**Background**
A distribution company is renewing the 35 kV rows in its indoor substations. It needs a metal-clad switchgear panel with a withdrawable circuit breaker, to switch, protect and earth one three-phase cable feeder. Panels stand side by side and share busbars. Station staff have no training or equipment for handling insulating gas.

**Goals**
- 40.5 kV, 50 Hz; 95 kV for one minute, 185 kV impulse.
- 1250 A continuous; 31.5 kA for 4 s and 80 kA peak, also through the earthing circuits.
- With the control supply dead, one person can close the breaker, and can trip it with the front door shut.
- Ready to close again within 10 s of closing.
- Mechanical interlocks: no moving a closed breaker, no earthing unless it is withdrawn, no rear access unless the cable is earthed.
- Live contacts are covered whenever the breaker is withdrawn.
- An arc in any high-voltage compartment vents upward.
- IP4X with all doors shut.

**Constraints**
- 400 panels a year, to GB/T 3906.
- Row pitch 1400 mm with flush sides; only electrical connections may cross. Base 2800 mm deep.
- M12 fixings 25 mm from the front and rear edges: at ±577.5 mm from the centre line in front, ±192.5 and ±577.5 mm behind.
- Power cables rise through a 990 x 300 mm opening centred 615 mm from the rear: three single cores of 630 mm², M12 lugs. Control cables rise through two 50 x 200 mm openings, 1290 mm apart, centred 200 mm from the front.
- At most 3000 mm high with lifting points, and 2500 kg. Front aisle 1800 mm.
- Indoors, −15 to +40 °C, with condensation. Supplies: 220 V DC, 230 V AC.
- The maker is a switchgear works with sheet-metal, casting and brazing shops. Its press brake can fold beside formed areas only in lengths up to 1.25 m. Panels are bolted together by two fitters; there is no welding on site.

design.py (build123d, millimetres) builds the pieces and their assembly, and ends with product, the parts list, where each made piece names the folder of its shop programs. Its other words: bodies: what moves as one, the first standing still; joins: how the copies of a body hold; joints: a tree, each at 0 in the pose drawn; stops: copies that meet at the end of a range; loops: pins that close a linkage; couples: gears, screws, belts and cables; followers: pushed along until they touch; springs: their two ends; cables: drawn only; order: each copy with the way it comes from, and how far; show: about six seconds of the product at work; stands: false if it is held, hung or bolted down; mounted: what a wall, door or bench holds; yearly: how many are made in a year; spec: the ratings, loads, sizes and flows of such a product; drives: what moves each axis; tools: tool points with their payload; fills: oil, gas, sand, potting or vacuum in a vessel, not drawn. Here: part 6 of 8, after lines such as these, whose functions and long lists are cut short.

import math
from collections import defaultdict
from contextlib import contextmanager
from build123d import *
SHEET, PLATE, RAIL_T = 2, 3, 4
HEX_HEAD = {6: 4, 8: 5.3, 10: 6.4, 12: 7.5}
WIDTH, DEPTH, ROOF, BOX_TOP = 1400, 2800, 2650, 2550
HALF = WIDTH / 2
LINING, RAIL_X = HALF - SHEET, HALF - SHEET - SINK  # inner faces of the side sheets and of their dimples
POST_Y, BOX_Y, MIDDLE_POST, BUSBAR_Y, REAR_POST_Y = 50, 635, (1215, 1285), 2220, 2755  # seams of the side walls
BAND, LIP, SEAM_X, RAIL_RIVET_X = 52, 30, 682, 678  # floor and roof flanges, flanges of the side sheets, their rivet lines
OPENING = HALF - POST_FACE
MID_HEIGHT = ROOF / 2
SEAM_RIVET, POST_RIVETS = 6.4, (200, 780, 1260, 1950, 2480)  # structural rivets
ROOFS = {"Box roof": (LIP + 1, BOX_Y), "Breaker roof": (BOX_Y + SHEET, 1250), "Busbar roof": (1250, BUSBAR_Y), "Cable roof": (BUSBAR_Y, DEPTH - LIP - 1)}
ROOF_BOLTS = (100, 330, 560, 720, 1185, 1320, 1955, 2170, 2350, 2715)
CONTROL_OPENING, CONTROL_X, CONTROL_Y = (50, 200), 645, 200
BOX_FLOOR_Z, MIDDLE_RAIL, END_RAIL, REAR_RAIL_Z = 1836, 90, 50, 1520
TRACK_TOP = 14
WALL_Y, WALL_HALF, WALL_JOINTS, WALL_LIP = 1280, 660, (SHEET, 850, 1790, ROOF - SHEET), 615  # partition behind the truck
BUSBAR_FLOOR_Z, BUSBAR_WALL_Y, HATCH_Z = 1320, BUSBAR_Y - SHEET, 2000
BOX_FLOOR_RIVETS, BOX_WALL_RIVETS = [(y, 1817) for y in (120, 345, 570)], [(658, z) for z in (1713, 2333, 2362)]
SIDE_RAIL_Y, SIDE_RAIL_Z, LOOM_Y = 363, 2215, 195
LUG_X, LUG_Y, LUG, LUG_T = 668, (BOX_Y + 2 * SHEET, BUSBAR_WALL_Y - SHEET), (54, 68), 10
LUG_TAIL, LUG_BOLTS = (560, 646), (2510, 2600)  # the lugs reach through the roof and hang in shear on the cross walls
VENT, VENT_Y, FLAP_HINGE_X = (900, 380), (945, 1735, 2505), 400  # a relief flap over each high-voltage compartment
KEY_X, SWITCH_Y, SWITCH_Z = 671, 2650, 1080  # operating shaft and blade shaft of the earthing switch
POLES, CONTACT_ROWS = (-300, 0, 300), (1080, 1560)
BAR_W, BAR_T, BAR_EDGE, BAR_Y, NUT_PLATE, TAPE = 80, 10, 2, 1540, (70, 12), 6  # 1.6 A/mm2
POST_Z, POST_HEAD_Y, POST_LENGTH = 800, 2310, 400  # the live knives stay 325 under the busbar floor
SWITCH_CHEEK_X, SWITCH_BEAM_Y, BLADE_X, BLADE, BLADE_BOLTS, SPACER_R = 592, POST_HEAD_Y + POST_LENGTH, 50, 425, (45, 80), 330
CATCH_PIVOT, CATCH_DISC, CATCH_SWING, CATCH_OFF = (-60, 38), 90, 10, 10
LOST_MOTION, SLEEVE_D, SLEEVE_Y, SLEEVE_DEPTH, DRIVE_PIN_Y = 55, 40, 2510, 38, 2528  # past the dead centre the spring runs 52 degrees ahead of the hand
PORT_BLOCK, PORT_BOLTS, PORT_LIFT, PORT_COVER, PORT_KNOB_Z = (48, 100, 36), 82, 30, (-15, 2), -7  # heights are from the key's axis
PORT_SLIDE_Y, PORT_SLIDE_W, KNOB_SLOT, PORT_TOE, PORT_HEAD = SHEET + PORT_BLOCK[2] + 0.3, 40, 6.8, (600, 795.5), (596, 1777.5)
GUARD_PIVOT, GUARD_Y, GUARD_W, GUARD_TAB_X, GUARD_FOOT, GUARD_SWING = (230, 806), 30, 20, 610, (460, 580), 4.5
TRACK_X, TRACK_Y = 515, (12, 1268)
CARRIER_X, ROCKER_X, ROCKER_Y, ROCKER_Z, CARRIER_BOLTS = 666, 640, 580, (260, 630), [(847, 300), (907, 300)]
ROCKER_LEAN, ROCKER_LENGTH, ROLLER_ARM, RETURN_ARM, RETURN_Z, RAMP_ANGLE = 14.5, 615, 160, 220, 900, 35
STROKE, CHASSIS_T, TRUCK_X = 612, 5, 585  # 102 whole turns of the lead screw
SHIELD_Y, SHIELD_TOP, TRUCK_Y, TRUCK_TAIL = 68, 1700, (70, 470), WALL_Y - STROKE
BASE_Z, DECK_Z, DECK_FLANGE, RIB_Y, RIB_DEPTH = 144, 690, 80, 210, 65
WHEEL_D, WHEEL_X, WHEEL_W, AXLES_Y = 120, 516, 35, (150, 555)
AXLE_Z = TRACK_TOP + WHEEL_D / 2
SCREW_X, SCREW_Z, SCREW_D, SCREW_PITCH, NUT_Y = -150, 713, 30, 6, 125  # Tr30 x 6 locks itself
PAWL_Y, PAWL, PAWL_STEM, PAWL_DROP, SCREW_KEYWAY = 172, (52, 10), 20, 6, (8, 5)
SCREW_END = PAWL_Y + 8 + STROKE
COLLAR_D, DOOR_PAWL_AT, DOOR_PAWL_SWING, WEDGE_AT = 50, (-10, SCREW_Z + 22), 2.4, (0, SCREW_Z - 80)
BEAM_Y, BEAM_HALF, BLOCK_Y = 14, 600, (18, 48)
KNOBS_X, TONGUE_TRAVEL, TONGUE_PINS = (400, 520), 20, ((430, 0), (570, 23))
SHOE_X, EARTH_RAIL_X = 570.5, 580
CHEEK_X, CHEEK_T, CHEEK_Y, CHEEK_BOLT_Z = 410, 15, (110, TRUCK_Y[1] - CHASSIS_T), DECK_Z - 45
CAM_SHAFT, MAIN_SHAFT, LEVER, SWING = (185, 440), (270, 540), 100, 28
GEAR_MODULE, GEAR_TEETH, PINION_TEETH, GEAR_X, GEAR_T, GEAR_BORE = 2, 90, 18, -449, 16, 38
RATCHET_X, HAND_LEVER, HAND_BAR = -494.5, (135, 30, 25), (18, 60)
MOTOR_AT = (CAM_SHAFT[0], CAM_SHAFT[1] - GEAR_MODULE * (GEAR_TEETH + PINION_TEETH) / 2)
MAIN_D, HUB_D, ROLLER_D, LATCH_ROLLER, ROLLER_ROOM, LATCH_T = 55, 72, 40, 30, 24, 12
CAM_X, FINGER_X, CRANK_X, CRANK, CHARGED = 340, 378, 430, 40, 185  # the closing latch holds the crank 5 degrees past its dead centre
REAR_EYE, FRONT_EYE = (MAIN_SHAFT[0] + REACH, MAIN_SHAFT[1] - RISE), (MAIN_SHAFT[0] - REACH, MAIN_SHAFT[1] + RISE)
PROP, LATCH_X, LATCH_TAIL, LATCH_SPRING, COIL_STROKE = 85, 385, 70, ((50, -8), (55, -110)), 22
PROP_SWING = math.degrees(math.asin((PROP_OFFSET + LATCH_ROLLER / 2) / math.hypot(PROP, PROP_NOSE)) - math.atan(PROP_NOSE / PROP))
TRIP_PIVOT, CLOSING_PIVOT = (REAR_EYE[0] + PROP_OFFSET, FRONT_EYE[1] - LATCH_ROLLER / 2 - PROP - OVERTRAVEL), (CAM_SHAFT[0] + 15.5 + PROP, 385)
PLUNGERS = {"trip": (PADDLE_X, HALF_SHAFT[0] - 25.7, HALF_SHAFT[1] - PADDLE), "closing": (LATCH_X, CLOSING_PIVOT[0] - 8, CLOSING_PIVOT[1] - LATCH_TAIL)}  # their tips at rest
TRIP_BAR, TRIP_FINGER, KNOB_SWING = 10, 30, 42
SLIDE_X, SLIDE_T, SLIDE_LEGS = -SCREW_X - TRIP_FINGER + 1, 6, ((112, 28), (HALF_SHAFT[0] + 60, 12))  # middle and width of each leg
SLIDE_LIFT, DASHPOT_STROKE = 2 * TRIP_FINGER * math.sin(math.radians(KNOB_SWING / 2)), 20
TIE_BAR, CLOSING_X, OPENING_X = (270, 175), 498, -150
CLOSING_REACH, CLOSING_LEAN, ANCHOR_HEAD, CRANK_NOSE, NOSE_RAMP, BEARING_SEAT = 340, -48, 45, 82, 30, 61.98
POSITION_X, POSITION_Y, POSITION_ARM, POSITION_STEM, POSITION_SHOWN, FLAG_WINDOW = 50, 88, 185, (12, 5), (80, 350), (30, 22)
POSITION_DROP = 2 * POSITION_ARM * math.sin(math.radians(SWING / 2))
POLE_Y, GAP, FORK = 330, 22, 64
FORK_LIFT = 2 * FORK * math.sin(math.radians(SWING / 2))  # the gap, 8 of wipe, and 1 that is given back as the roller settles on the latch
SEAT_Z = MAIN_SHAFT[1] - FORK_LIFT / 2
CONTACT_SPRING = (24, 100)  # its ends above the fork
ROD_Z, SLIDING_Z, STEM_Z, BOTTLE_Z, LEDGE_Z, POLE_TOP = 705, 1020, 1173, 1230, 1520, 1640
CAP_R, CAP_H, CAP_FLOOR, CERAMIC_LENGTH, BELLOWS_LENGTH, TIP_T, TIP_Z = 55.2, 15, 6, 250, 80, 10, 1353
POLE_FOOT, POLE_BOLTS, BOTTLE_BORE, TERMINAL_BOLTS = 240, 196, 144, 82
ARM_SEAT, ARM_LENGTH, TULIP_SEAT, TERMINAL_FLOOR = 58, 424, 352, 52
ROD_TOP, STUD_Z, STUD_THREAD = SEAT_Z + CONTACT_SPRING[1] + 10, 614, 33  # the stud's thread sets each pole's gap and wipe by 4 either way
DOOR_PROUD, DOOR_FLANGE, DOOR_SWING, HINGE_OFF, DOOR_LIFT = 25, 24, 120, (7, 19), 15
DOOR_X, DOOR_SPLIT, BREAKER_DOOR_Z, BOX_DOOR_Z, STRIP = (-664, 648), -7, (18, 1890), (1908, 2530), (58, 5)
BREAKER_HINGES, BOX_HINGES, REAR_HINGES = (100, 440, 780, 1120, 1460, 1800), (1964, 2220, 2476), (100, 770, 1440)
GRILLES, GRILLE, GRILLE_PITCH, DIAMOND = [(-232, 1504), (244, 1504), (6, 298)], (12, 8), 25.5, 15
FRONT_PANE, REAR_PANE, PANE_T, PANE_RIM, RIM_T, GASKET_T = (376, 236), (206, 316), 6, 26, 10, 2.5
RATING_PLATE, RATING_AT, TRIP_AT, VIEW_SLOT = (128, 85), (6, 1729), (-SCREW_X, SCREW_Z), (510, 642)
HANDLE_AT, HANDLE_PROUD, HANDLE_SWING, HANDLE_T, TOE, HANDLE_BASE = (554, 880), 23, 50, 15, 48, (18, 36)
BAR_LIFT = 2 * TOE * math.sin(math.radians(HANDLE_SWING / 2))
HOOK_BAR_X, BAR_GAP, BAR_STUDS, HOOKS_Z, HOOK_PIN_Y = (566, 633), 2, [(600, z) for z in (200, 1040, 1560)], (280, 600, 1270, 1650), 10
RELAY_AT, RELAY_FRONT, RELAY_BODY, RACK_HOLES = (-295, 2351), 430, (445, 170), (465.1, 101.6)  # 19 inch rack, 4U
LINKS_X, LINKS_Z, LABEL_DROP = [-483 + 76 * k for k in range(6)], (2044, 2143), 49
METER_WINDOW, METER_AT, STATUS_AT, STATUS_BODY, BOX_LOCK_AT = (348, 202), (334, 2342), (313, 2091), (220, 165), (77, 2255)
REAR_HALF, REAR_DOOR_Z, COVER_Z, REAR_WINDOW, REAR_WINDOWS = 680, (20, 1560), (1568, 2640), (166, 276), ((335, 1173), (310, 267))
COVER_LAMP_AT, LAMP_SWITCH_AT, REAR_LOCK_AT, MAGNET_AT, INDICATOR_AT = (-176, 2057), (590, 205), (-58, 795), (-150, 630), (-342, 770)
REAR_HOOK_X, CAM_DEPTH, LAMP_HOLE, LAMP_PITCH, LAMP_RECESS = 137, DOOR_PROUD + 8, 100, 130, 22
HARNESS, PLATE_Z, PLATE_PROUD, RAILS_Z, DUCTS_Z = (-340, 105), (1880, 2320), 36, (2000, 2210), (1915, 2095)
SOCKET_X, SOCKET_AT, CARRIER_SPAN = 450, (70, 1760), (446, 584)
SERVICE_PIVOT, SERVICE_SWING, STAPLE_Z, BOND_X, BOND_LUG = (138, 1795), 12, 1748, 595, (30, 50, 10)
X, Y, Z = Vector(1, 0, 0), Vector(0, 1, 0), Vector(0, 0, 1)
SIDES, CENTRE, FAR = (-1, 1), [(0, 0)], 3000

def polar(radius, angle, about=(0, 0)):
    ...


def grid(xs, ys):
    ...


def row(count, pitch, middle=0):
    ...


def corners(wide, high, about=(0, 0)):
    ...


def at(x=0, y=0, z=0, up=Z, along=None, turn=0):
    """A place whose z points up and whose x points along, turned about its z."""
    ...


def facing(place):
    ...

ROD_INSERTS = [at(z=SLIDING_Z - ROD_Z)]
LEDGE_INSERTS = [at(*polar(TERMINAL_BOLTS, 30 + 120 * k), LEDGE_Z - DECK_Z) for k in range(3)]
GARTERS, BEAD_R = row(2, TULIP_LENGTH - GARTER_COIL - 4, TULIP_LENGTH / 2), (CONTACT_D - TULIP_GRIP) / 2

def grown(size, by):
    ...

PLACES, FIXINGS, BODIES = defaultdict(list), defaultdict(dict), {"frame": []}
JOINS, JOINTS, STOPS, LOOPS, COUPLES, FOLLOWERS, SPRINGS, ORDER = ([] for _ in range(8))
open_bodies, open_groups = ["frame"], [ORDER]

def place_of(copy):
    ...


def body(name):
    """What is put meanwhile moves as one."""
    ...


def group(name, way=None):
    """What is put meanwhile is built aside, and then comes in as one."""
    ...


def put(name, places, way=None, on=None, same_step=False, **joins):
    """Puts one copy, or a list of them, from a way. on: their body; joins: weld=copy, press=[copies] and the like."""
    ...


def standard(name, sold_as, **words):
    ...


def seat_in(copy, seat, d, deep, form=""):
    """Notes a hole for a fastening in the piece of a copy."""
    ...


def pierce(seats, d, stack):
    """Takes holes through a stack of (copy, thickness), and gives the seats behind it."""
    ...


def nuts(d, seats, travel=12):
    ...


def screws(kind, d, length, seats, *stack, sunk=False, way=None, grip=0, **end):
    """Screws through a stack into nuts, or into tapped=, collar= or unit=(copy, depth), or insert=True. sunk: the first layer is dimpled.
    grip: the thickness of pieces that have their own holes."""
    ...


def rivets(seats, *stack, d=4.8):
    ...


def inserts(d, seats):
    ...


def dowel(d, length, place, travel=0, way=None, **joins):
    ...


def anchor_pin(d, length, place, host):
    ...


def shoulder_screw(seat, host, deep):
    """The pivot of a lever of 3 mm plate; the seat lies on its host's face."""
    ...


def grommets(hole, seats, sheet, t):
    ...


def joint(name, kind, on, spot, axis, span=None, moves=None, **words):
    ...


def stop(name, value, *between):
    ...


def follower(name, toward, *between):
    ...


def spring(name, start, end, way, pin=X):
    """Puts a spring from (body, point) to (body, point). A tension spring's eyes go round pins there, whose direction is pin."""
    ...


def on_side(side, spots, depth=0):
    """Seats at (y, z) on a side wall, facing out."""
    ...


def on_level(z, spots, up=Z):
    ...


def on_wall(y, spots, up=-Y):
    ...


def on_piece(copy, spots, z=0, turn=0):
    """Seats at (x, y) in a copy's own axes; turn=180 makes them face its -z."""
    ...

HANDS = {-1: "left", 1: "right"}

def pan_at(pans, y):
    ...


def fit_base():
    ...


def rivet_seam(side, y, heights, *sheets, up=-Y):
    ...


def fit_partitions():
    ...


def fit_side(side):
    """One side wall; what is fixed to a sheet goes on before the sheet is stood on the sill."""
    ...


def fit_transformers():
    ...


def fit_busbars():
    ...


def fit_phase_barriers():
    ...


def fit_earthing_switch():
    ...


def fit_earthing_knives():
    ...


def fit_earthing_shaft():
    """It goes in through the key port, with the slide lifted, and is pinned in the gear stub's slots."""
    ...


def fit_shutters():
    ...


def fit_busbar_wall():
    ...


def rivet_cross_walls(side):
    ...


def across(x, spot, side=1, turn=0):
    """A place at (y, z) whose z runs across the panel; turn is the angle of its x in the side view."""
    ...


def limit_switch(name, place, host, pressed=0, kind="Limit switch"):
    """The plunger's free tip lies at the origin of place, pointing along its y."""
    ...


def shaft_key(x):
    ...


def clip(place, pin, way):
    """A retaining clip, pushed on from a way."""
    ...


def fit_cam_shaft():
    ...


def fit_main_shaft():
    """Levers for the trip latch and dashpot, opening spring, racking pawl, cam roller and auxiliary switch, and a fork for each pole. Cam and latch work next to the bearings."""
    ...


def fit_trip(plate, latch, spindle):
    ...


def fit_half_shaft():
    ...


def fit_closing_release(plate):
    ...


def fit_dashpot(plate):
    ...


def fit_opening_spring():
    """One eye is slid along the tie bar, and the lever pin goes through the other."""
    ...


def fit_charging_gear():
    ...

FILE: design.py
def fit_charging_drive():
    fit_charging_gear()
    with body("charging"):
        with group("hand ratchet", X * -30):
            put("Ratchet inner ring", across(RATCHET_X, CAM_SHAFT), press="Cam shaft-1")
            ring = put("Ratchet outer ring", across(RATCHET_X, CAM_SHAFT), on="charging lever", same_step=True)
            put("Charging lever", across(RATCHET_X + 8 - HAND_LEVER[2] / 2, CAM_SHAFT, turn=195), X * -30, on="charging lever", press=ring)
        shaft_key(CRANK_X + 10)
        pin, anchor = (polar(radius, CLOSING_LEAN, CAM_SHAFT) for radius in (CRANK, CLOSING_REACH))
        with group("spring crank", X * 30):
            crank = put("Spring crank", across(CRANK_X, CAM_SHAFT), press="Cam shaft-1")
            journal = put("Closing pin", across(CRANK_X, pin), X * 30, weld=crank)
            put("Spring roller", across(CLOSING_X - 8.5, pin), X * 50, press=journal)
    spring("Closing spring", ("truck", (CLOSING_X, *anchor)), ("charging", (CLOSING_X, *pin)), X * 90)


def fit_mechanism():
    outer = CHEEK_X + CHEEK_T
    fit_cam_shaft()
    fit_main_shaft()
    latch = put("Trip latch", across(-LATCH_X - LATCH_T / 2, TRIP_PIVOT, turn=PROP_SWING), [Y * -2, Z * -120], on="trip latch")
    half_shaft = fit_half_shaft()
    with group("motor cheek", X * -120):
        left = put("Motor cheek", across(-outer, (0, 0)))
        stud = put("Latch stud", across(-CHEEK_X, TRIP_PIVOT), X * 20, press=left)
    clip(across(LATCH_T / 2 + 0.2 - LATCH_X, TRIP_PIVOT), stud, Y)
    motor = put("Motor case", across(-CHEEK_X, MOTOR_AT), X * 60)
    put("Motor shaft", across(-CHEEK_X, MOTOR_AT, turn=90), on="motor", same_step=True)
    screws("Hex bolt", 8, 30, [across(-outer, spot, -1) for spot in corners(70, 70, MOTOR_AT)], (left, CHEEK_T), unit=(motor, 17))
    fit_trip(left, latch, half_shaft)
    fit_dashpot(left)
    with group("spring cheek", X * 120):
        right = put("Spring cheek", across(CHEEK_X, (0, 0)))
        put("Spring anchor", across(CHEEK_X, polar(CLOSING_REACH, CLOSING_LEAN, CAM_SHAFT)), X * 30, weld=right)
        fit_closing_release(right)
        auxiliary = limit_switch("auxiliary switch", across(CHEEK_X, (REAR_EYE[0], FRONT_EYE[1] + 15), -1), (right, 8), kind="Auxiliary switch")
        charged = limit_switch("charged switch", across(outer, polar(CRANK_NOSE - 5, CHARGED - 90, CAM_SHAFT), turn=CHARGED), (right, 8))
    put("Trip slide", across(SLIDE_X, (0, 0)), Y * -400, on="trip slide")
    flag = put("Position flag", at(POSITION_X, POSITION_Y, 0, -Y), Y * -30, on="position flag")
    joint("position flag", "slide", "truck", (POSITION_X, POSITION_Y, DECK_Z), -Z, (0, POSITION_DROP))
    COUPLES.append({"follows": "position flag", "drive": "main shaft", "ratio": POSITION_DROP / SWING, "between": [flag, "Position arm-1"]})
    bar = fit_opening_spring()
    for side, plate in zip(SIDES, (left, right)):
        screws("Flange bolt", 10, 30, [across(side * outer, TIE_BAR, side)], (plate, CHEEK_T), tapped=(bar, 20))
        for moving, spindle, spot in (("charging", "Cam shaft-1", CAM_SHAFT), ("main shaft", "Main shaft-1", MAIN_SHAFT)):
            kind = "Backstop" if (moving, plate) == ("charging", left) else "Bearing"
            put(f"{kind} outer ring", across(side * CHEEK_X, spot, side), X * side * 100, press=plate)
            put(f"{kind} inner ring", across(side * CHEEK_X, spot, side), on=moving, same_step=True, press=spindle)
    fit_charging_drive()
    follower("auxiliary switch", -1, auxiliary, "Shaft lever-6")
    follower("charged switch", -1, charged, "Spring crank-1")
    for number, (phase, x) in enumerate(zip("ABC", POLES)):
        place, fork = at(x, POLE_Y, SEAT_Z), f"Pole fork-{2 * number + 1}"
        seat = put("Spring seat", place, Z * 200, on=f"spring seat {phase}")
        spring("Contact spring", (f"spring seat {phase}", (x, POLE_Y, SEAT_Z + CONTACT_SPRING[0])), (f"contact {phase}", (x, POLE_Y, SEAT_Z + CONTACT_SPRING[1])), Z * 150)
        seat_in(put("Push rod", place, Z * 220, on=f"contact {phase}"), at(x, POLE_Y, ROD_TOP), 16, 26, "thread")
        put(standard("Lock nut M16", "ISO4035 M16"), at(x, POLE_Y, ROD_TOP), Z * 20, on=f"contact {phase}")
        nut = put("Pull nut", at(x, POLE_Y, SEAT_Z - 16.2, -Z), Z * -25, on=f"contact {phase}")
        joint(f"spring seat {phase}", "slide", "truck", place.position, Z, (0, FORK_LIFT))
        joint(f"contact {phase}", "slide", "truck", (x, POLE_Y, DECK_Z), Z, (0, GAP))
        follower(f"spring seat {phase}", -1, seat, fork)
        follower(f"contact {phase}", 1, nut, seat)
    return left, right


def fit_interrupter(phase, level):
    """The bottle is brazed shut in a vacuum furnace."""
    moving, top = f"contact {phase}", BOTTLE_Z + 2 * CAP_H + CERAMIC_LENGTH
    foot = put("Interrupter cap", level(BOTTLE_Z))
    bellows = spring("Bellows", ("truck", level(BOTTLE_Z + CAP_FLOOR).position), (moving, level(BOTTLE_Z + CAP_FLOOR + BELLOWS_LENGTH).position), Z * 30)
    JOINS.append([bellows, foot, "braze"])
    stem = put("Moving stem", level(STEM_Z), Z * 160, on=moving)
    tip = put("Arcing contact", level(TIP_Z), Z * 20, on=moving, braze=stem)
    ceramic = put("Interrupter ceramic", level(BOTTLE_Z + CAP_H), Z * 140, braze=foot)
    with group(f"vapour shield {phase}", Z * 200):
        shield = put("Vapour shield", level(BOTTLE_Z + CAP_H + 60))
        put("Shield ring", level(BOTTLE_Z + CAP_H + CERAMIC_LENGTH / 2), Z * 80, braze=[shield, ceramic])
    with group(f"fixed end {phase}", Z * 130):
        fixed = put("Fixed stem", level(LEDGE_Z, -Z))
        head = put("Interrupter cap", level(top, -Z), Z * -130, braze=[fixed, ceramic])
        stop(moving, GAP, tip, put("Arcing contact", level(TIP_Z + TIP_T + GAP), Z * -20, braze=fixed))
    guide = put("Stem guide", level(BOTTLE_Z), Z * -70, glue=foot)
    put("Interrupter jacket", level(BOTTLE_Z), X * 140, overmould=[ceramic, foot, head, fixed, guide])
    seat_in(stem, level(STEM_Z, -Z), 16, 26, "thread")
    put("Sliding stem", level(SLIDING_Z), Z * -30, on=moving)
    terminal = put("Upper terminal", level(CONTACT_ROWS[1]), Z * 20)
    screws("Sprung screw", 16, 90, [level(LEDGE_Z + TERMINAL_FLOOR)], (terminal, TERMINAL_FLOOR), tapped=(fixed, 38))
    return terminal


def fit_arm(x, z, tube):
    """The arm is torqued by its flats. Its sleeve is bonded to it and into the pole with epoxy, which seals the joint and locks the thread."""
    place = at(x, POLE_Y + ARM_SEAT, z, Y)
    neck = place * Pos(0, 0, TULIP_SEAT)
    arm = put("Contact arm", place, Y * 100)
    put("Arm sleeve", place, Y * 400, glue=[arm, tube])
    tulip = put("Tulip contact", neck, Y * 90, snap=arm)
    put("Garter spring", [neck * Pos(0, 0, step) for step in GARTERS], "opened", clamp=tulip)


def fit_pole(phase, x, deck):
    level = lambda z, up=Z: at(x, POLE_Y, z, up)
    with body(f"contact {phase}"), group(f"insulating rod {phase}", Z * 100):
        stud = put("Drive stud", level(STUD_Z))
        put("Insulating rod", level(ROD_Z), X * 80, overmould=[stud, *inserts(16, [level(ROD_Z) * seat for seat in ROD_INSERTS])])
    with group(f"pole tube {phase}", Z * 350):
        lower = put("Lower terminal", level(CONTACT_ROWS[0]))
        ledge = [level(DECK_Z) * seat for seat in LEDGE_INSERTS]
        tube = put("Pole tube", level(DECK_Z), X * 240, overmould=[lower, *inserts(8, ledge)])
        put("Contact band", level(CONTACT_ROWS[0] - 15), Z * 600, snap=lower)
    screws("Flange bolt", 10, 30, on_piece(tube, corners(POLE_BOLTS, POLE_BOLTS), 25), (tube, 25), tapped=(deck, CHASSIS_T))
    with group(f"interrupter {phase}", Z * 660):
        upper = fit_interrupter(phase, level)
    screws("Cap screw", 8, 25, [seat * Pos(0, 0, 12) for seat in ledge], (upper, 12), insert=True)
    put("Pole cap", level(POLE_TOP), Z * 30, glue=tube)
    for z in CONTACT_ROWS:
        fit_arm(x, z, tube)


def fit_chassis():
    base = put("Truck base", at(z=BASE_Z))
    sides = [put("Truck side", across(side * (TRUCK_X + CHASSIS_T / 2) - CHASSIS_T / 2, (0, 0)), X * side * 20, weld=base) for side in SIDES]
    lift = ROLLER_D / 2 - ROLLER_ARM * math.sin(math.radians(ROCKER_LEAN))
    for side, plate in zip(SIDES, sides):
        put("Shutter ramp", [across(side * 600, (0, z + way * lift), way) for way, z in zip((1, -1), ROCKER_Z)], X * side * 20, weld=plate)
    shoe = put("Earth shoe", at(SHOE_X), Z * -30)
    screws("Flange bolt", 10, 20, on_level(BASE_Z - CHASSIS_T - BAR_T, grid([SHOE_X], (118, 162)), -Z), (shoe, BAR_T), tapped=(base, CHASSIS_T))
    for side, plate, hand, track in zip(SIDES, sides, ("left", "right"), ("Track-1", "Track-2")):
        for y, end in zip(AXLES_Y, ("front", "rear")):
            name, inward = f"{hand} {end} wheel", X * -side
            axle = put("Stub axle", across(side * TRUCK_X, (y, AXLE_Z), -side), inward * 30, weld=plate)
            hub = across(side * (WHEEL_X + WHEEL_W), (y, AXLE_Z), -side)
            with body(name), group(name, inward * 45):
                wheel = put("Wheel", hub)
                put("Wheel bush", hub, inward * 40, press=wheel)
            put("Wheel circlip", hub * Pos(0, 0, WHEEL_W + 0.2), inward * 10, snap=axle)
            joint(name, "hinge", "truck", (hub * Pos(0, 0, WHEEL_W / 2)).position, -X)
            COUPLES.append({"follows": name, "drive": "racking", "between": [wheel, track], "friction": True})
    return base, sides


def fit_crank_guard(beam, post):
    x, z = GUARD_PIVOT
    guard = put("Crank guard", at(x, GUARD_Y, z, -Y), Z * 120, on="crank guard")
    shoulder_screw(place_of(post), post, 10)
    joint("crank guard", "hinge", "drive beam", (x, GUARD_Y + PLATE / 2, z), -Y, (0, GUARD_SWING + 0.2))
    stop("crank guard", 0, guard, beam)
    follower("crank guard", -1, guard, "Port slide-1")


def fit_drive_beam():
    axis = lambda y, up=Y: at(SCREW_X, y, SCREW_Z, up)
    beam = put("Drive beam", at(0, BEAM_Y, SCREW_Z, -Y))
    pivot = at(DOOR_PAWL_AT[0], BEAM_Y, DOOR_PAWL_AT[1], -Y)
    stud = put("Catch stud", pivot, Y * -10, weld=beam)
    post = put("Guard post", on_wall(GUARD_Y + PLATE + 0.1, [GUARD_PIVOT])[0], Z * 20, weld=beam)
    bearing = put("Screw block", axis(BLOCK_Y[0]), Y * 60)
    screws("Flange bolt", 10, 20, on_wall(BEAM_Y, grid(row(2, 70, SCREW_X), [SCREW_Z])), (beam, RAIL_T), tapped=(bearing, 20))
    put("Thrust race", axis(BLOCK_Y[1]), Y * 30)
    put("Thrust washer", axis(BLOCK_Y[1] + 7), on="crank", same_step=True)
    screw = put("Lead screw", axis(0), Y * 100, on="crank")
    put("Thrust race", axis(BLOCK_Y[0], -Y), Y * -45)
    put("Thrust washer", axis(BLOCK_Y[0] - 7, -Y), on="crank", same_step=True)
    with body("crank"):
        put("Screw collar", axis(2), Y * -35)
        dowel(6, 32, at(SCREW_X, 2, SCREW_Z + 16, -Z), press=screw)
    pawl = put("Door pawl", pivot * Pos(0, 0, CATCH_OFF), Y * -20, on="door pawl")
    clip(pivot * Pos(0, 0, CATCH_OFF + 8.2), stud, Z)
    joint("door pawl", "hinge", "drive beam", (pivot * Pos(0, 0, CATCH_OFF + 4)).position, -Y, (0, DOOR_PAWL_SWING))
    follower("door pawl", 1, pawl, "Door wedge-1", "Screw collar-1")
    fit_crank_guard(beam, post)
    trip = at(TRIP_AT[0], 0, TRIP_AT[1], Y, -X, -KNOB_SWING / 2)
    with body("trip knob"):
        with group("trip bar", Y * -760):
            spindle = put("Trip spindle", trip)
            put("Trip bar", trip, Y * 20, weld=spindle)
        clip(trip * Pos(0, 0, BEAM_Y + RAIL_T + 0.2), spindle, X)
    for side, name in zip(SIDES, ("left tongue", "right tongue")):
        face = BEAM_Y + RAIL_T
        moving, fixed = ((side * x, face + 20, SCREW_Z + z) for x, z in TONGUE_PINS)
        with body(name):
            tongue = put("Lock tongue", at(0, face + 5, SCREW_Z, Y, X * side), Y * 60)
            anchor_pin(6, 28, at(moving[0], face + 1, moving[2], Y), tongue)
            knobs = put("Tongue knob", on_wall(face, [(side * x, SCREW_Z) for x in KNOBS_X]), Y * -20)
        anchor_pin(6, 32, at(fixed[0], BEAM_Y, fixed[2], Y), beam)
        spring("Tongue spring", ("drive beam", fixed), (name, moving), Y * 50, pin=Y)
        joint(name, "slide", "drive beam", (side * KNOBS_X[0], face - 2, SCREW_Z), X * -side, (0, TONGUE_TRAVEL), holds_by="hand")
        for end in (0, TONGUE_TRAVEL):
            stop(name, end, knobs[0], beam)
    return beam, screw


def fit_truck():
    follower("main shaft", -1, "Cam roller-1", "Closing cam-1")
    follower("trip slide", -1, "Trip slide-1", "Trip finger-1")
    base, sides = fit_chassis()
    with group("mechanism", Z * 1700):
        cheeks = fit_mechanism()
    with group("deck", Z * 1100):
        deck = put("Truck deck", at(z=DECK_Z))
        put("Deck rib", at(z=DECK_Z - CHASSIS_T - RIB_DEPTH), Z * -20, weld=deck)
        housing = put("Finger housing", at(TRIP_AT[0], SLIDE_LEGS[0][0], DECK_Z), Z * 20, weld=deck)
        put("Small bush", on_level(DECK_Z + 3, grid(POLES, [POLE_Y]), -Z), Z * 20, press=deck)
        nut = put("Lead nut", at(SCREW_X, NUT_Y, SCREW_Z), Z * 20)
        screws("Flange bolt", 8, 20, on_level(DECK_Z - CHASSIS_T, corners(56, 26, (SCREW_X, NUT_Y)), -Z), (deck, CHASSIS_T), tapped=(nut, 23))
        grommets(34, on_level(DECK_Z, [HARNESS]), deck, CHASSIS_T)
    for side, plate, wall in zip(SIDES, cheeks, sides):
        spots = grid([side * (CHEEK_X + CHEEK_T / 2)], (135, 400))
        screws("Flange bolt", 8, 20, on_level(BASE_Z - CHASSIS_T, spots, -Z), (base, CHASSIS_T), tapped=(plate, 18))
        screws("Flange bolt", 8, 20, on_level(DECK_Z, [(spots[0][0], 185)]), (deck, CHASSIS_T), tapped=(plate, 18))
        screws("Flange bolt", 8, 20, on_wall(TRUCK_Y[1], [(spots[0][0], CHEEK_BOLT_Z)], Y), (deck, CHASSIS_T), tapped=(plate, 18))
        seats = [across(side * (TRUCK_X - CHASSIS_T), (y, DECK_Z - 28), -side) for y in (170, 420)]  # from inside: the shutter rollers pass outside
        screws("Hex bolt", 8, 10, seats, (deck, CHASSIS_T), way=[X * -side * 15, Z * -70, Y * -500], tapped=(wall, CHASSIS_T))
    pawl = put("Racking pawl", at(SCREW_X, PAWL_Y, 0, -Y), Z * 130, on="racking pawl")
    finger = put("Trip finger", at(TRIP_AT[0], SLIDE_LEGS[0][0], TRIP_AT[1], Y, -X, -KNOB_SWING / 2), X * 70, on="trip finger")
    for phase, x in zip("ABC", POLES):
        fit_pole(phase, x, deck)
    test = limit_switch("test switch", across(-TRUCK_X, (SHIELD_Y - 3, SCREW_Z + 38), turn=90), (sides[0], CHASSIS_T), pressed=3)
    service = limit_switch("service switch", across(-TRUCK_X, (WALL_Y - STROKE + 3, 180), turn=-90), (sides[0], CHASSIS_T))
    back = put("Truck back", at(0, TRUCK_Y[1] + SHEET, 0, -Y), Y * 200)
    with group("shield", [Vector(0, -20, -6), Y * -60]):
        shield = put("Truck shield", at(0, SHIELD_Y, 0, -Y))
        for handle in put("Truck handle", on_wall(SHIELD_Y, grid((-470, 470), [1130])), Y * -20):
            screws("Hex bolt", 8, 16, on_piece(handle, grid([0], (-80, 80)), -SHEET, 180), (shield, SHEET), unit=(handle, 18))
        counter = put("Operation counter", at(0, SHIELD_Y, 300, -Y), Y * -50)
        rivets(on_piece(counter, grid((-33, 33), [0]), 2), (counter, 2), (shield, SHEET), d=3.2)
        grommets(50, on_wall(SHIELD_Y, [(HARNESS[0], 1600)]), shield, SHEET)
    for cover, y, up in ((shield, SHIELD_Y, -Y), (back, TRUCK_Y[1] + SHEET, Y)):
        for host, z in ((base, BASE_Z - 30), (deck, DECK_Z - 32)):
            screws("Flange bolt", 6, 10, on_wall(y, grid((-480, 480), [z]), up), (cover, SHEET), tapped=(host, CHASSIS_T))
    for name, (x, y, z) in PLUNGERS.items():
        place = at(x, y - 100, z, -Y)
        seat_in(put(f"{name.capitalize()} rod", place, Y * -220, on=f"{name} coil"), place * Rot(180, 0, 0), 6, 12, "thread")
    with body("drive beam"), group("drive beam", Y * -720):
        beam, screw = fit_drive_beam()
    with body("crank"):
        washer = put("Screw stop", at(SCREW_X, SCREW_END, SCREW_Z, Y), Y * 20)
        screws("Flange bolt", 10, 20, on_piece(washer, CENTRE, 6), (washer, 6), tapped=(screw, 22))
    follower("racking pawl", 1, pawl, "Shaft lever-2", screw)
    follower("test switch", -1, test, beam)
    follower("service switch", -1, service, "Lower partition-1")
    joint("withdrawal", "slide", "frame", (TRACK_X, BEAM_Y, TRACK_TOP), -Y, (0, 1000), "drive beam", comes_out=True,
          after={"door handle": HANDLE_SWING, "breaker door": DOOR_SWING, "left tongue": TONGUE_TRAVEL, "right tongue": TONGUE_TRAVEL})
    joint("racking", "slide", "drive beam", (SCREW_X, NUT_Y, SCREW_Z), Y, (0, STROKE), "truck")
    joint("crank", "hinge", "drive beam", (SCREW_X, sum(BLOCK_Y) / 2, SCREW_Z), -Y)
    joint("charging", "hinge", "truck", (CHEEK_X + 8, *CAM_SHAFT), X, after={"closing coil": COIL_STROKE})
    joint("motor", "hinge", "truck", (-CHEEK_X, *MOTOR_AT), X)
    joint("main shaft", "hinge", "truck", (CHEEK_X + 8, *MAIN_SHAFT), X, (0, SWING))
    joint("charging lever", "hinge", "truck", (RATCHET_X + 8, *CAM_SHAFT), -X, (0, 30), holds_by="hand")
    joint("racking pawl", "slide", "truck", (SCREW_X, PAWL_Y, DECK_Z), -Z, (0, PAWL_DROP))
    joint("trip knob", "hinge", "drive beam", (TRIP_AT[0], BEAM_Y + RAIL_T / 2, TRIP_AT[1]), Y, (0, KNOB_SWING), holds_by="hand")
    joint("trip finger", "hinge", "truck", place_of(finger).position, Y, (0, KNOB_SWING))
    joint("trip slide", "slide", "truck", (SLIDE_X, SLIDE_LEGS[0][0], DECK_Z), Z, (0, SLIDE_LIFT))
    stop("withdrawal", 0, "Lock tongue-2", "Tongue keeper-2")
    stop("racking", 0, shield, beam)
    stop("racking", STROKE, sides[0], "Lower partition-1")
    for end in (0, KNOB_SWING):
        stop("trip knob", end, finger, housing)
    for end in (0, 30):
        stop("charging lever", end, "Charging lever-1", shield)
    COUPLES.append({"follows": "trip finger", "drive": "trip knob", "ratio": 1, "between": [finger, "Trip bar-1"]})
    COUPLES.append({"follows": "crank", "drive": "racking", "ratio": 360 / SCREW_PITCH, "between": [screw, nut]})
    COUPLES.append({"follows": "charging gear", "drive": "charging", "ratio": 1, "between": ["Drive pawl-1", "Drive dog-1"]})
    COUPLES.append({"follows": "motor", "drive": "charging gear", "ratio": -GEAR_TEETH / PINION_TEETH, "between": ["Charging pinion-1", "Charging gear-1"]})

# ---------------------------------------------------------------- Layout: instrument box, end frames, roofs and doors
FRONT, REAR = at(0, -DOOR_PROUD, 0, -Y), at(0, DEPTH + DOOR_PROUD, 0, Y, -X)
# Face, hinged side for one who faces the door, its edge there, and the heights of its hinges
DOORS = {"breaker door": (FRONT, -1, DOOR_X[0], BREAKER_HINGES), "relay door": (FRONT, -1, DOOR_X[0], BOX_HINGES), "meter door": (FRONT, 1, DOOR_X[1], BOX_HINGES),
         "rear lock door": (REAR, -1, -REAR_HALF, REAR_HINGES), "rear plain door": (REAR, 1, REAR_HALF, REAR_HINGES)}
BONDS, HINGE_FEET = {}, {}


def hinge_axes(name):
    face, side, edge, heights = DOORS[name]
    return [at(*(face * Pos(edge + side * HINGE_OFF[0], z, HINGE_OFF[1] - DOOR_PROUD)).position, Z, Plane(face).x_dir) for z in heights]


def weld_hinge_feet(post, *names):
    for name in names:
        face, side, *_ = DOORS[name]
        HINGE_FEET[name] = put(f"Hinge foot {HANDS[side]}", hinge_axes(name), facing(face) * 20, weld=post)


def clip_on(rail, name, spots):
    return put(name, on_piece(rail, grid(spots, [0])), facing(place_of(rail)) * 15, snap=rail)


def fit_side_terminals(side, sheet):
    inward = X * -side
    rail = put("Short din rail", at(side * RAIL_X, SIDE_RAIL_Y, SIDE_RAIL_Z, inward, Z), inward * 20)
    strip = put("Rail strip", place_of(rail) * Pos(0, 0, 1), inward * 20)
    screws("Hex bolt", 6, 8, on_side(side, grid([SIDE_RAIL_Y], row(3, 194, SIDE_RAIL_Z))), (sheet, SHEET), (rail, 1), sunk=True, tapped=(strip, 5))
    clip_on(rail, "Terminal block", [0])
    bracket = put("Loom bracket", across(side * RAIL_X, (LOOM_Y, SIDE_RAIL_Z), -side), inward * 20)
    screws("Hex bolt", 8, 10, on_side(side, grid([LOOM_Y], row(2, 100, SIDE_RAIL_Z))), (sheet, SHEET), sunk=True, tapped=(bracket, RAIL_T))


def fit_box_floor():
    with group("box floor", X * 100):
        floor = put("Box floor", at(z=BOX_FLOOR_Z))
        grommets(50, on_level(BOX_FLOOR_Z, grid(row(2, 2 * CONTROL_X + 10), [CONTROL_Y]) + [(SOCKET_X - 90, SOCKET_AT[0])]), floor, SHEET)
        with group("socket carrier", Z * -30):
            carrier = put("Socket carrier", at(z=BOX_FLOOR_Z - SHEET))
            pivot = across(CARRIER_SPAN[1] - RAIL_T, SERVICE_PIVOT, -1)
            lock = put("Service lock", across(CARRIER_SPAN[1] - RAIL_T - PLATE - 0.1, SERVICE_PIVOT), X * -20, on="service lock")
            shoulder_screw(pivot, carrier, RAIL_T)
            socket = put("Control socket", across(SOCKET_X, SOCKET_AT), Z * -70)
            put("Control plug", across(SOCKET_X, SOCKET_AT), on="control plug", same_step=True)
            screws("Flange bolt", 6, 10, on_piece(socket, grid((-30, 30), [0]), -RAIL_T, 180), (carrier, RAIL_T), unit=(socket, 12))
        screws("Flange bolt", 6, 10, on_level(BOX_FLOOR_Z, [(480, 60), (480, 135), (545, 100)]), (floor, SHEET), tapped=(carrier, RAIL_T))
    joint("service lock", "hinge", "frame", (pivot * Pos(0, 0, 1.5)).position, X, (0, SERVICE_SWING))
    joint("control plug", "slide", "frame", (SOCKET_X + 35, *SOCKET_AT), X, (0, 16), comes_out=True, holds_by="hand")
    stop("service lock", 0, lock, carrier)
    follower("service lock", -1, lock, "Truck shield-1")


def fit_box_wall():
    face = BOX_Y + SHEET
    wall = put("Box wall", at(0, face, 0, -Y), [X * 40, Z * 1000])
    rivets(on_wall(BOX_Y, grid(row(2, 700), [BOX_FLOOR_RIVETS[0][1]])), ("Box floor-1", SHEET), (wall, SHEET))
    with group("instrument plate", Y * -700):
        plate = put("Instrument plate", at(0, face, 0, -Y))
        rails = put("Long din rail", on_wall(face - PLATE_PROUD, grid([0], RAILS_Z)), Y * -20)
        for rail in rails:
            rivets(on_piece(rail, grid(row(2, 800), [0]), 1), (rail, 1), (plate, SHEET))
        clip_on(rails[0], "Terminal block", row(2, 400))
        clip_on(rails[1], "Miniature breaker", row(4, 36, -300))
        clip_on(rails[1], "Auxiliary relay", row(2, 40, 250))
        put("Wiring duct", on_wall(face - PLATE_PROUD, grid([0], DUCTS_Z)), Y * -70, glue=plate)
    rivets(on_wall(BOX_Y, grid(row(2, 900), (PLATE_Z[0] - 17, PLATE_Z[1] + 17))), (plate, SHEET), (wall, SHEET))


def fit_front_frame():
    with group("front frame", Y * -80):
        sill = put("Threshold", at())
        posts = [put(f"Front post {HANDS[side]}", at(side * HALF, up=X), X * side * 20, weld=sill) for side in SIDES]
        rails = [put(name, at(0, 0, z, Y, -X), Y * -40, weld=posts) for name, z in (("Middle rail", BOX_FLOOR_Z), ("Head rail", BOX_TOP - END_RAIL))]
        put("Box mullion", at(DOOR_SPLIT, 4), Y * -20, weld=rails)
        put("Hook pin", [across(OPENING - 18, (HOOK_PIN_Y, z)) for z in HOOKS_Z], X * -60, weld=posts[1])
        for side, post in zip(SIDES, posts):
            put("Tongue keeper", at(side * (OPENING - 18), SHEET, SCREW_Z, Y, X * side), X * -side * 100, weld=post)
        weld_hinge_feet(posts[0], "breaker door", "relay door")
        weld_hinge_feet(posts[1], "meter door")
        fit_earthing_port(posts[1])
    for side, post in zip(SIDES, posts):
        rivet_seam(side, POST_Y - SHEET, (120, 900, 1680, 2440), post, f"Front side {HANDS[side]}-1")


def fit_earthing_port(post):
    with group("port slide", X * -120):
        bearing = put("Shaft bearing", at(KEY_X, SHEET + PORT_BLOCK[2], SWITCH_Z, -Y))
        slide = put("Port slide", at(KEY_X, PORT_SLIDE_Y, SWITCH_Z, -Y), X * -60, on="port slide")
    plate = put("Earthing port plate", at(KEY_X, 0, SWITCH_Z, -Y), Y * -10)
    screws("Hex bolt", 6, 25, on_piece(plate, grid([0], row(2, PORT_BOLTS)), SHEET), (plate, SHEET), (post, SHEET), tapped=(bearing, 24))
    with body("port slide"):
        dowel(6, 24, at(KEY_X, SHEET + PLATE + 0.3 - 24, SWITCH_Z + PORT_KNOB_Z, Y), press=slide)
    joint("port slide", "slide", "frame", (KEY_X, PORT_SLIDE_Y + PLATE / 2, SWITCH_Z), Z, (0, PORT_LIFT), holds_by="hand")
    for end in (0, PORT_LIFT):
        stop("port slide", end, slide, bearing)


def fit_rear_frame():
    with group("rear frame", Y * 80):
        low = put("Rear rail", at(0, DEPTH, 0, -Y))
        posts = [put("Rear post", at(side * HALF, DEPTH, MID_HEIGHT, X * -side), X * side * 20, weld=low) for side in SIDES]
        rails = [put(name, at(0, DEPTH, z, -Y), Y * 40, weld=posts) for name, z in (("Middle rail", REAR_RAIL_Z), ("Head rail", ROOF - END_RAIL))]
        put("Rear mullion", at(0, DEPTH - 4), Y * 20, weld=[low, rails[0]])
        for side, post, door in zip(SIDES, posts, ("rear plain door", "rear lock door")):
            weld_hinge_feet(post, door)
            put("Cover spacer", on_wall(DEPTH, grid([side * (OPENING + 22)], row(4, 330, sum(COVER_Z) / 2)), Y), Y * 20, weld=post)
    for number, (side, post) in enumerate(zip(SIDES, posts)):
        sheet = f"Rear side {HANDS[side]}-1"
        rivet_seam(side, REAR_POST_Y - SHEET, (140, 600, MID_HEIGHT, ROOF - 600, ROOF - 140), sheet, post)
        screws("Hex bolt", 8, 12, on_wall(REAR_POST_Y + SHEET, grid([side * SEAM_X], row(2, 170, POST_Z)), Y), (post, SHEET), (sheet, SHEET),
               way=[Y * 15, X * -side * 200], tapped=(f"Beam foot-{number + 1}", 6))


def top_rail(name, side, top, *seams):
    rail = put(name, across(side * RAIL_X, (0, top - BAND / 2 - 1), -side), Z * 160)
    for sheet, ys in seams:
        rivets(on_level(top - BAND - SHEET, grid([side * RAIL_RIVET_X], ys), -Z), (f"{sheet} side {HANDS[side]}-1", SHEET), (rail, RAIL_T), d=SEAM_RIVET)
    return rail


def bolt_roof(name, top, rails):
    for side, rail in zip(SIDES, rails):
        spots = [(y, top - BAND / 2 - 1) for y in ROOF_BOLTS if ROOFS[name][0] < y < ROOFS[name][1]]
        screws("Hex bolt", 8, 10, on_side(side, spots), (f"{name}-1", SHEET), sunk=True, tapped=(rail, RAIL_T))


def hinge(name, hand, places, way, post, play=0):
    feet = put(f"Hinge foot {hand}", places, way, on="frame", weld=post)
    return feet, put(f"Hinge leaf {hand}", [place * Pos(0, 0, play) for place in places], facing(places[0]) * 26, on=name)


def fit_flap(name, roof, y):
    axis = (y - VENT[1] / 2 - 30 - HINGE_OFF[0], ROOF + HINGE_OFF[1])
    flap = put("Relief flap", at(0, y, ROOF), Z * 30, on=name)
    for side, hand in HANDS.items():
        feet, leaves = hinge(name, hand, [at(side * FLAP_HINGE_X, *axis, X * side, Y * -side)], Z * 30, roof, 0.2)
        JOINS.append([leaves[0], flap, "weld"])
    pins = on_level(ROOF + SHEET, [(0, y + VENT[1] / 2 + 16)])
    pierce(pins, 6, [(flap, SHEET)])
    pierce([pin * Pos(0, 0, -SHEET) for pin in pins], 7, [(roof, SHEET)])
    put("Shear pin", pins, Z * 12, on=name, press=flap)
    joint(name, "hinge", "frame", (FLAP_HINGE_X, *axis), X, (0, DOOR_SWING), holds_by="load")
    stop(name, 0, flap, roof)
    stop(name, DOOR_SWING, leaves[0], feet[0])


def fit_roofs():
    rails = [top_rail("Roof rail", side, ROOF, ("Breaker", [920]), ("Busbar", [1520, 1990]), ("Rear", [2480])) for side in SIDES]
    for name, y in zip(list(ROOFS)[1:], VENT_Y):
        with group(name.lower(), Z * 70):
            fit_flap(name.lower().replace("roof", "flap"), put(name, at(z=ROOF)), y)
        bolt_roof(name, ROOF, rails)
    for wall, t, y in (("Box wall-1", SHEET, BOX_Y + 23), ("Upper partition-1", PLATE, WALL_Y + 23), ("Busbar wall-1", SHEET, BUSBAR_WALL_Y - 21)):
        rivets(on_level(ROOF, grid(row(2, 700), [y])), (pan_at(ROOFS, y), SHEET), (wall, t))


def bolt_lug(lug, z, *out):
    side, way = Plane(place_of(lug)).x_dir.X, 1 if place_of(lug).position.Y > WALL_Y else -1
    seats = on_wall(LUG_Y[way > 0] + way * SHEET, [(side * sum(LUG_TAIL) / 2, z)], Y * way)
    screws("Flange bolt", 12, 25, seats, ("Busbar wall-1" if way > 0 else "Box wall-1", SHEET), way=[Y * way * 70, *out], tapped=(lug, LUG_T))


def fit_lifting_lugs():
    """The front pair gets its upper bolts once the box roof is on."""
    for y, way in zip(LUG_Y, SIDES):
        for side in SIDES:
            lug = put("Lifting lug", at(0, y - way * LUG_T / 2, 0, Y * -side, X * side), Z * 200)
            for z in LUG_BOLTS[::-1] if way > 0 else LUG_BOLTS[:1]:
                bolt_lug(lug, z, Z * -180, X * -side * 100, Y * way * 800)


def fit_box_roof():
    rails = [top_rail("Box rail", side, BOX_TOP, ("Front", [460])) for side in SIDES]
    with group("box roof", Z * 200):
        roof = put("Box roof", at(z=BOX_TOP))
        grommets(50, on_level(BOX_TOP, [(100, 480)]), roof, SHEET)
        terminal = put("Bus terminal", at(0, 330, BOX_TOP), Z * 20)
        screws("Flange bolt", 6, 10, on_piece(terminal, grid([0], row(2, 416)), 6), (terminal, 6), collar=(roof, SHEET))
    bolt_roof("Box roof", BOX_TOP, rails)
    for lug in ("Lifting lug-1", "Lifting lug-2"):
        bolt_lug(lug, LUG_BOLTS[1], Z * 200)
    header = put("Header", at(0, -36, BOX_TOP, -Y), Z * 30)
    rivets(on_level(BOX_TOP + SHEET, grid(row(2, 800), [18])), (header, SHEET), ("Head rail-1", SHEET))
    cover = put("Duct cover", at(z=ROOF), Z * 100)
    rivets(on_level(ROOF, grid(row(2, 800), [-19])), (cover, SHEET), (header, SHEET))
    rivets(on_wall(BOX_Y + 2 * SHEET, grid(row(2, 700), [ROOF - 19]), Y), ("Box wall-1", SHEET), (cover, SHEET))


def inside(door, spots, t=SHEET):
    return on_piece(door, spots, -t, 180)


def bonding_screw(name, seat, sheet):
    screws("Flange bolt", 6, 10, [seat], collar=(sheet, SHEET))
    BONDS.setdefault(name, []).append((open_bodies[-1], seat * Pos(0, 0, 6)))


def bonding_lug(name, seat, door):
    lug = put("Bonding lug", seat, facing(seat) * 30, weld=door)
    screws("Hex bolt", 6, 8, on_piece(lug, CENTRE, BOND_LUG[2]), tapped=(lug, BOND_LUG[2]))
    BONDS.setdefault(name, []).append((open_bodies[-1], seat * Pos(0, 0, BOND_LUG[2] + HEX_HEAD[6])))


def fit_pane(door, place, end, cover=None, lamps=()):
    way, pane = facing(place) * 25, FRONT_PANE if end == "Front" else REAR_PANE
    rim = put(f"{end} pane rim", place, way, weld=door)
    with group(f"{end.lower()} pane {len(PLACES[end + ' pane']) + 1}", way):
        put(f"{end} pane", place * Pos(0, 0, (RIM_T - PANE_T) / 2))
        put(f"{end} pane packing", place, "wound", glue=door)
    if lamps:
        with group(cover.lower(), way):
            frame = put(cover, place * Pos(0, 0, RIM_T))
            put("Cubicle lamp", on_piece(frame, grid([0], lamps), LAMP_RECESS, 180), way * -3, snap=frame)
    else:
        frame = put(f"{end} pane frame", place * Pos(0, 0, RIM_T), way)
    screws("Hex bolt", 6, 10, on_piece(frame, corners(*grown(pane, PANE_RIM / 2)), SHEET), (frame, SHEET), tapped=(rim, RIM_T))


@contextmanager
def hung(name, **after):
    """A door is welded, coated and fitted out aside, and then dropped on the pins of its hinges."""
    face, side, _, heights = DOORS[name]
    axes = hinge_axes(name)
    rail, low = ("Middle rail-1", BOX_FLOOR_Z) if face is FRONT else ("Middle rail-2", REAR_RAIL_Z)
    level, up, sheet = (low + MIDDLE_RAIL, 1, rail) if heights[0] > low else (low, -1, rail) if face is REAR else (low - SHEET, -1, "Box floor-1")
    bonding_screw(name, at(*(face * Pos(side * BOND_X, level, -DOOR_PROUD - (18 if sheet == rail else 50))).position, Z * up), sheet)
    with body(name), group(name, [Z * DOOR_LIFT, facing(face) * 260]):
        door = put(name.capitalize(), face)
        leaves = put(f"Hinge leaf {HANDS[side]}", axes, Plane(face).x_dir * side * 20, weld=door)
        bonding_lug(name, inside(door, [(side * BOND_X, level + up * 60)], PLATE if name == "breaker door" else SHEET)[0], door)
        yield door
    words = {"after": {key.replace("_", " "): value for key, value in after.items()}, **({} if name == "breaker door" else {"lifts_off": True})}
    joint(name, "hinge", "frame", axes[1].position, Z * side, (0, DOOR_SWING), holds_by="hand", **words)
    stop(name, DOOR_SWING, leaves[0], HINGE_FEET[name][0])


def fit_door_handle(door):
    x, z = HANDLE_AT
    pivot = (-DOOR_PROUD - HANDLE_PROUD, z)
    toe = polar(TOE, -HANDLE_SWING / 2, pivot)
    seats = inside(door, BAR_STUDS, PLATE + BAR_GAP)
    guides = put("Bar stud", seats, Y * 10, weld=door)
    bar = put("Hook bar", FRONT * Pos(0, 0, -PLATE - BAR_GAP - 0.15), Y * 20, on="hook bar")
    nuts(8, [seat * Pos(0, 0, PLATE + 0.3) for seat in seats])
    base = put("Handle base", FRONT * Pos(x, z), Y * -20)
    screws("Flange bolt", 6, 10, inside(door, grid([x], (z + 55, z + 150)), PLATE), (door, PLATE), tapped=(base, 11))
    put("Key cylinder", FRONT * Pos(x, z + 181, 4), Y * -20, press=base)
    handle = put("Door handle", across(x - HANDLE_T / 2, pivot, turn=-HANDLE_SWING / 2), Vector(0, *polar(-80, -HANDLE_SWING / 2)), on="door handle")
    dowel(8, 32, across(x - 16, pivot), press=base)
    with body("door handle"):
        dowel(6, 24, across(x - HANDLE_T / 2, toe), press=handle)
    joint("door handle", "hinge", "breaker door", (x, *pivot), X, (0, HANDLE_SWING), holds_by="hand")
    joint("hook bar", "slide", "breaker door", seats[1].position, Z, (0, BAR_LIFT))
    LOOPS.append({"type": "slot", "between": ["hook bar", "door handle"], "at": (HOOK_BAR_X[0] + PLATE / 2, *toe), "axis": X, "along": Y})
    stop("door handle", 0, handle, base)
    stop("door handle", HANDLE_SWING, bar, guides[0])


def edge_strips(name, door, *sides):
    put(name, [FRONT * Pos(DOOR_X[side > 0] - side * STRIP[0] / 2, 0) for side in sides], Y * -10, glue=door)


def fit_breaker_door():
    with hung("breaker door", door_handle=HANDLE_SWING) as door:
        put("Door stiffener", on_piece(door, grid([0], (540, 1150)), -PLATE), Y * 30, weld=door)
        put("Door staple", at(CARRIER_SPAN[1] - RAIL_T - PLATE / 2, PLATE - DOOR_PROUD, STAPLE_Z, Y, -X), Y * 30, weld=door)
        put("Door wedge", at(WEDGE_AT[0], 0, WEDGE_AT[1]), Y * 30, weld=door)
        for place in inside(door, GRILLES, PLATE):
            fit_pane(door, place, "Front")
        fit_door_handle(door)
        plate = put("Rating plate", FRONT * Pos(*RATING_AT), Y * -10)
        rivets(on_piece(plate, corners(*grown(RATING_PLATE, -7)), 1), (plate, 1), (door, PLATE), d=3.2)
        put("Port ring", FRONT * Pos(SCREW_X, SCREW_Z), Y * -10, glue=door)
        bezel = put("Trip bezel", FRONT * Pos(*TRIP_AT), Y * -40)
        rivets(on_piece(bezel, grid((-34, 34), [0]), 4), (bezel, 4), (door, PLATE), d=3.2)
        edge_strips("Long edge strip", door, *SIDES)
    put("Trip knob", place_of("Trip spindle-1"), Y * -50, on="trip knob")


def fit_lock(name, door, spot):
    place = place_of(door) * Pos(*spot)
    case = put(f"{name.capitalize()} case", place, facing(place) * 50)
    handle = put(f"{name.capitalize()} handle", place, on=name, same_step=True)
    screws("Flange bolt", 6, 10, on_piece(case, [(0, -50)], -SHEET, 180), (door, SHEET), unit=(case, 9))
    joint(name, "hinge", open_bodies[-1], place.position, facing(place), (0, 90), holds_by=[case, handle])
    return handle


def fit_cam(name, handle, turn, way):
    with body(name):
        cam = put("Lock cam", place_of(handle) * Pos(0, 0, -CAM_DEPTH - 4) * Rot(0, 0, turn), way)
        screws("Flange bolt", 6, 10, on_piece(cam, CENTRE, 0, 180), way=way, unit=(handle, 14))


def fit_box_doors():
    lip = FRONT * Pos(DOOR_SPLIT - 1, sum(BOX_DOOR_Z) / 2, -DOOR_FLANGE)
    with hung("relay door", box_lock=90, meter_door=DOOR_SWING) as door:
        put("Door lip", lip, X * 10, weld=door)
        place = FRONT * Pos(*RELAY_AT)
        case = put("Relay case", place, Y * -220)
        for name, places in (("Relay display", place), ("Relay keypad", place), ("Relay rail", [place * Rot(0, 0, turn) * Pos(0, 74.5) for turn in (0, 180)])):
            put(name, places, same_step=True)
        screws("Cap screw", 6, 12, on_piece(case, corners(*RACK_HOLES), 4), (case, 4), collar=(door, SHEET))
        links = grid(LINKS_X, LINKS_Z)
        put("Trip link", on_piece(door, links[1:]), Y * -30, snap=door)
        put("Label holder", on_piece(door, [(x, z - LABEL_DROP) for x, z in links]), Y * -10, glue=door)
        edge_strips("Short edge strip", door, -1)
    with hung("meter door", box_lock=90) as door:
        fit_pane(door, inside(door, [METER_AT])[0], "Front")
        put("Status case", FRONT * Pos(*STATUS_AT), Y * -100, snap=door)
        put("Status screen", FRONT * Pos(*STATUS_AT), same_step=True)
        handle = fit_lock("box lock", door, BOX_LOCK_AT)
        edge_strips("Short edge strip", door, 1)
    fit_cam("box lock", handle, 180, Y * 100)


def fit_rear_doors():
    unlocked = {"port_slide": PORT_LIFT, "earthing_key": LOST_MOTION, "earthing": 90, "rear_lock": 90, "magnetic_bolt": 20}
    (high_x, high), (low_x, low) = REAR_WINDOWS
    from_above = [Z * 1200, Y * 500]
    with hung("rear plain door", **unlocked, rear_lock_door=DOOR_SWING) as door:
        put("Door lip", on_piece(door, grid([1 - 16], (330, 1240)), -DOOR_FLANGE), X * 10, weld=door)
        upper, lower = inside(door, REAR_WINDOWS)
        fit_pane(door, upper, "Rear")
        fit_pane(door, lower, "Rear", "Single lamp plate", [0])
        put("Lamp switch", REAR * Pos(*LAMP_SWITCH_AT), Y * 45, snap=door)
    with hung("rear lock door", **unlocked) as door:
        put("Door staple", at(REAR_HOOK_X, DEPTH + DOOR_PROUD - SHEET, SWITCH_Z - 15, -Y, -X), Y * -30, weld=door)
        upper, lower = inside(door, [(-high_x, high), (-low_x, low)])
        fit_pane(door, upper, "Rear")
        fit_pane(door, lower * Rot(0, 0, 90), "Rear", "Twin lamp plate", row(2, LAMP_PITCH))
        put("Live indicator", REAR * Pos(*INDICATOR_AT), Y * 70, snap=door)
        handle = fit_lock("rear lock", door, REAR_LOCK_AT)
    fit_cam("rear lock", handle, 0, [Y * -20, Z * 160, Y * -40, *from_above])
    with body("rear lock door"):
        lock = put("Magnetic lock", REAR * Pos(*MAGNET_AT), [Y * -100, X * 370, Y * -200, *from_above])
        put("Magnetic bolt", REAR * Pos(*MAGNET_AT), on="magnetic bolt", same_step=True)
        rivets(on_piece(lock, grid([0], row(2, 136))), (door, SHEET), (lock, PLATE))
    with body("earthing blades"):
        place = across(REAR_HOOK_X - 3, (SWITCH_Y, SWITCH_Z))
        hook = put("Door hook", place, {"turn": {"at": place.position, "axis": X, "angle": 90}, "path": [Y * -60, *from_above]})
        screws("Flange bolt", 10, 20, on_piece(hook, grid(BLADE_BOLTS, [0]), -8, 180), ("Blade arm-3", 8), way=[X * -21, *from_above], tapped=(hook, 6))
    joint("magnetic bolt", "slide", "rear lock door", (REAR * Pos(*MAGNET_AT, -CAM_DEPTH - 5)).position, X, (0, 20))
    with group("rear cover", Y * 80):
        cover = put("Rear cover", REAR)
        put("Cubicle lamp", REAR * Pos(*COVER_LAMP_AT), Y * 60, snap=cover)
    for number, place in enumerate(PLACES["Cover spacer"]):
        screws("Hex bolt", 8, 12, [place * Pos(0, 0, DOOR_PROUD)], (cover, SHEET), tapped=(f"Cover spacer-{number + 1}", 13))


# ---------------------------------------------------------------- Order of assembly
fit_base()
fit_partitions()
fit_transformers()
fit_phase_barriers()
fit_side(-1)
fit_busbars()
with group("earthing switch", [X * 30, Y * 500]):
    fit_earthing_switch()
fit_earthing_knives()
fit_busbar_wall()
fit_box_floor()
fit_box_wall()
rivet_cross_walls(-1)
fit_side(1)
rivet_cross_walls(1)
fit_shutters()
fit_front_frame()
fit_earthing_shaft()
fit_rear_frame()
fit_roofs()
fit_lifting_lugs()
with body("truck"), group("truck", Y * -1000):  # with its tongues drawn in by their knobs
    fit_truck()
fit_breaker_door()
fit_box_doors()
fit_box_roof()
fit_rear_doors()


# ---------------------------------------------------------------- Wiring
CABLES = []
LOOM, BRAID = "black plastic", "copper"


def cable(d, finish, *points, on=None):
    """Points are (x, y, z, heading), with the body after them where it changes."""
    CABLES.append({"d": d, "finish": finish, "through": [[other[0] if other else on or open_bodies[-1], (x, y, z), heading.normalized()] for x, y, z, heading, *other in points]})
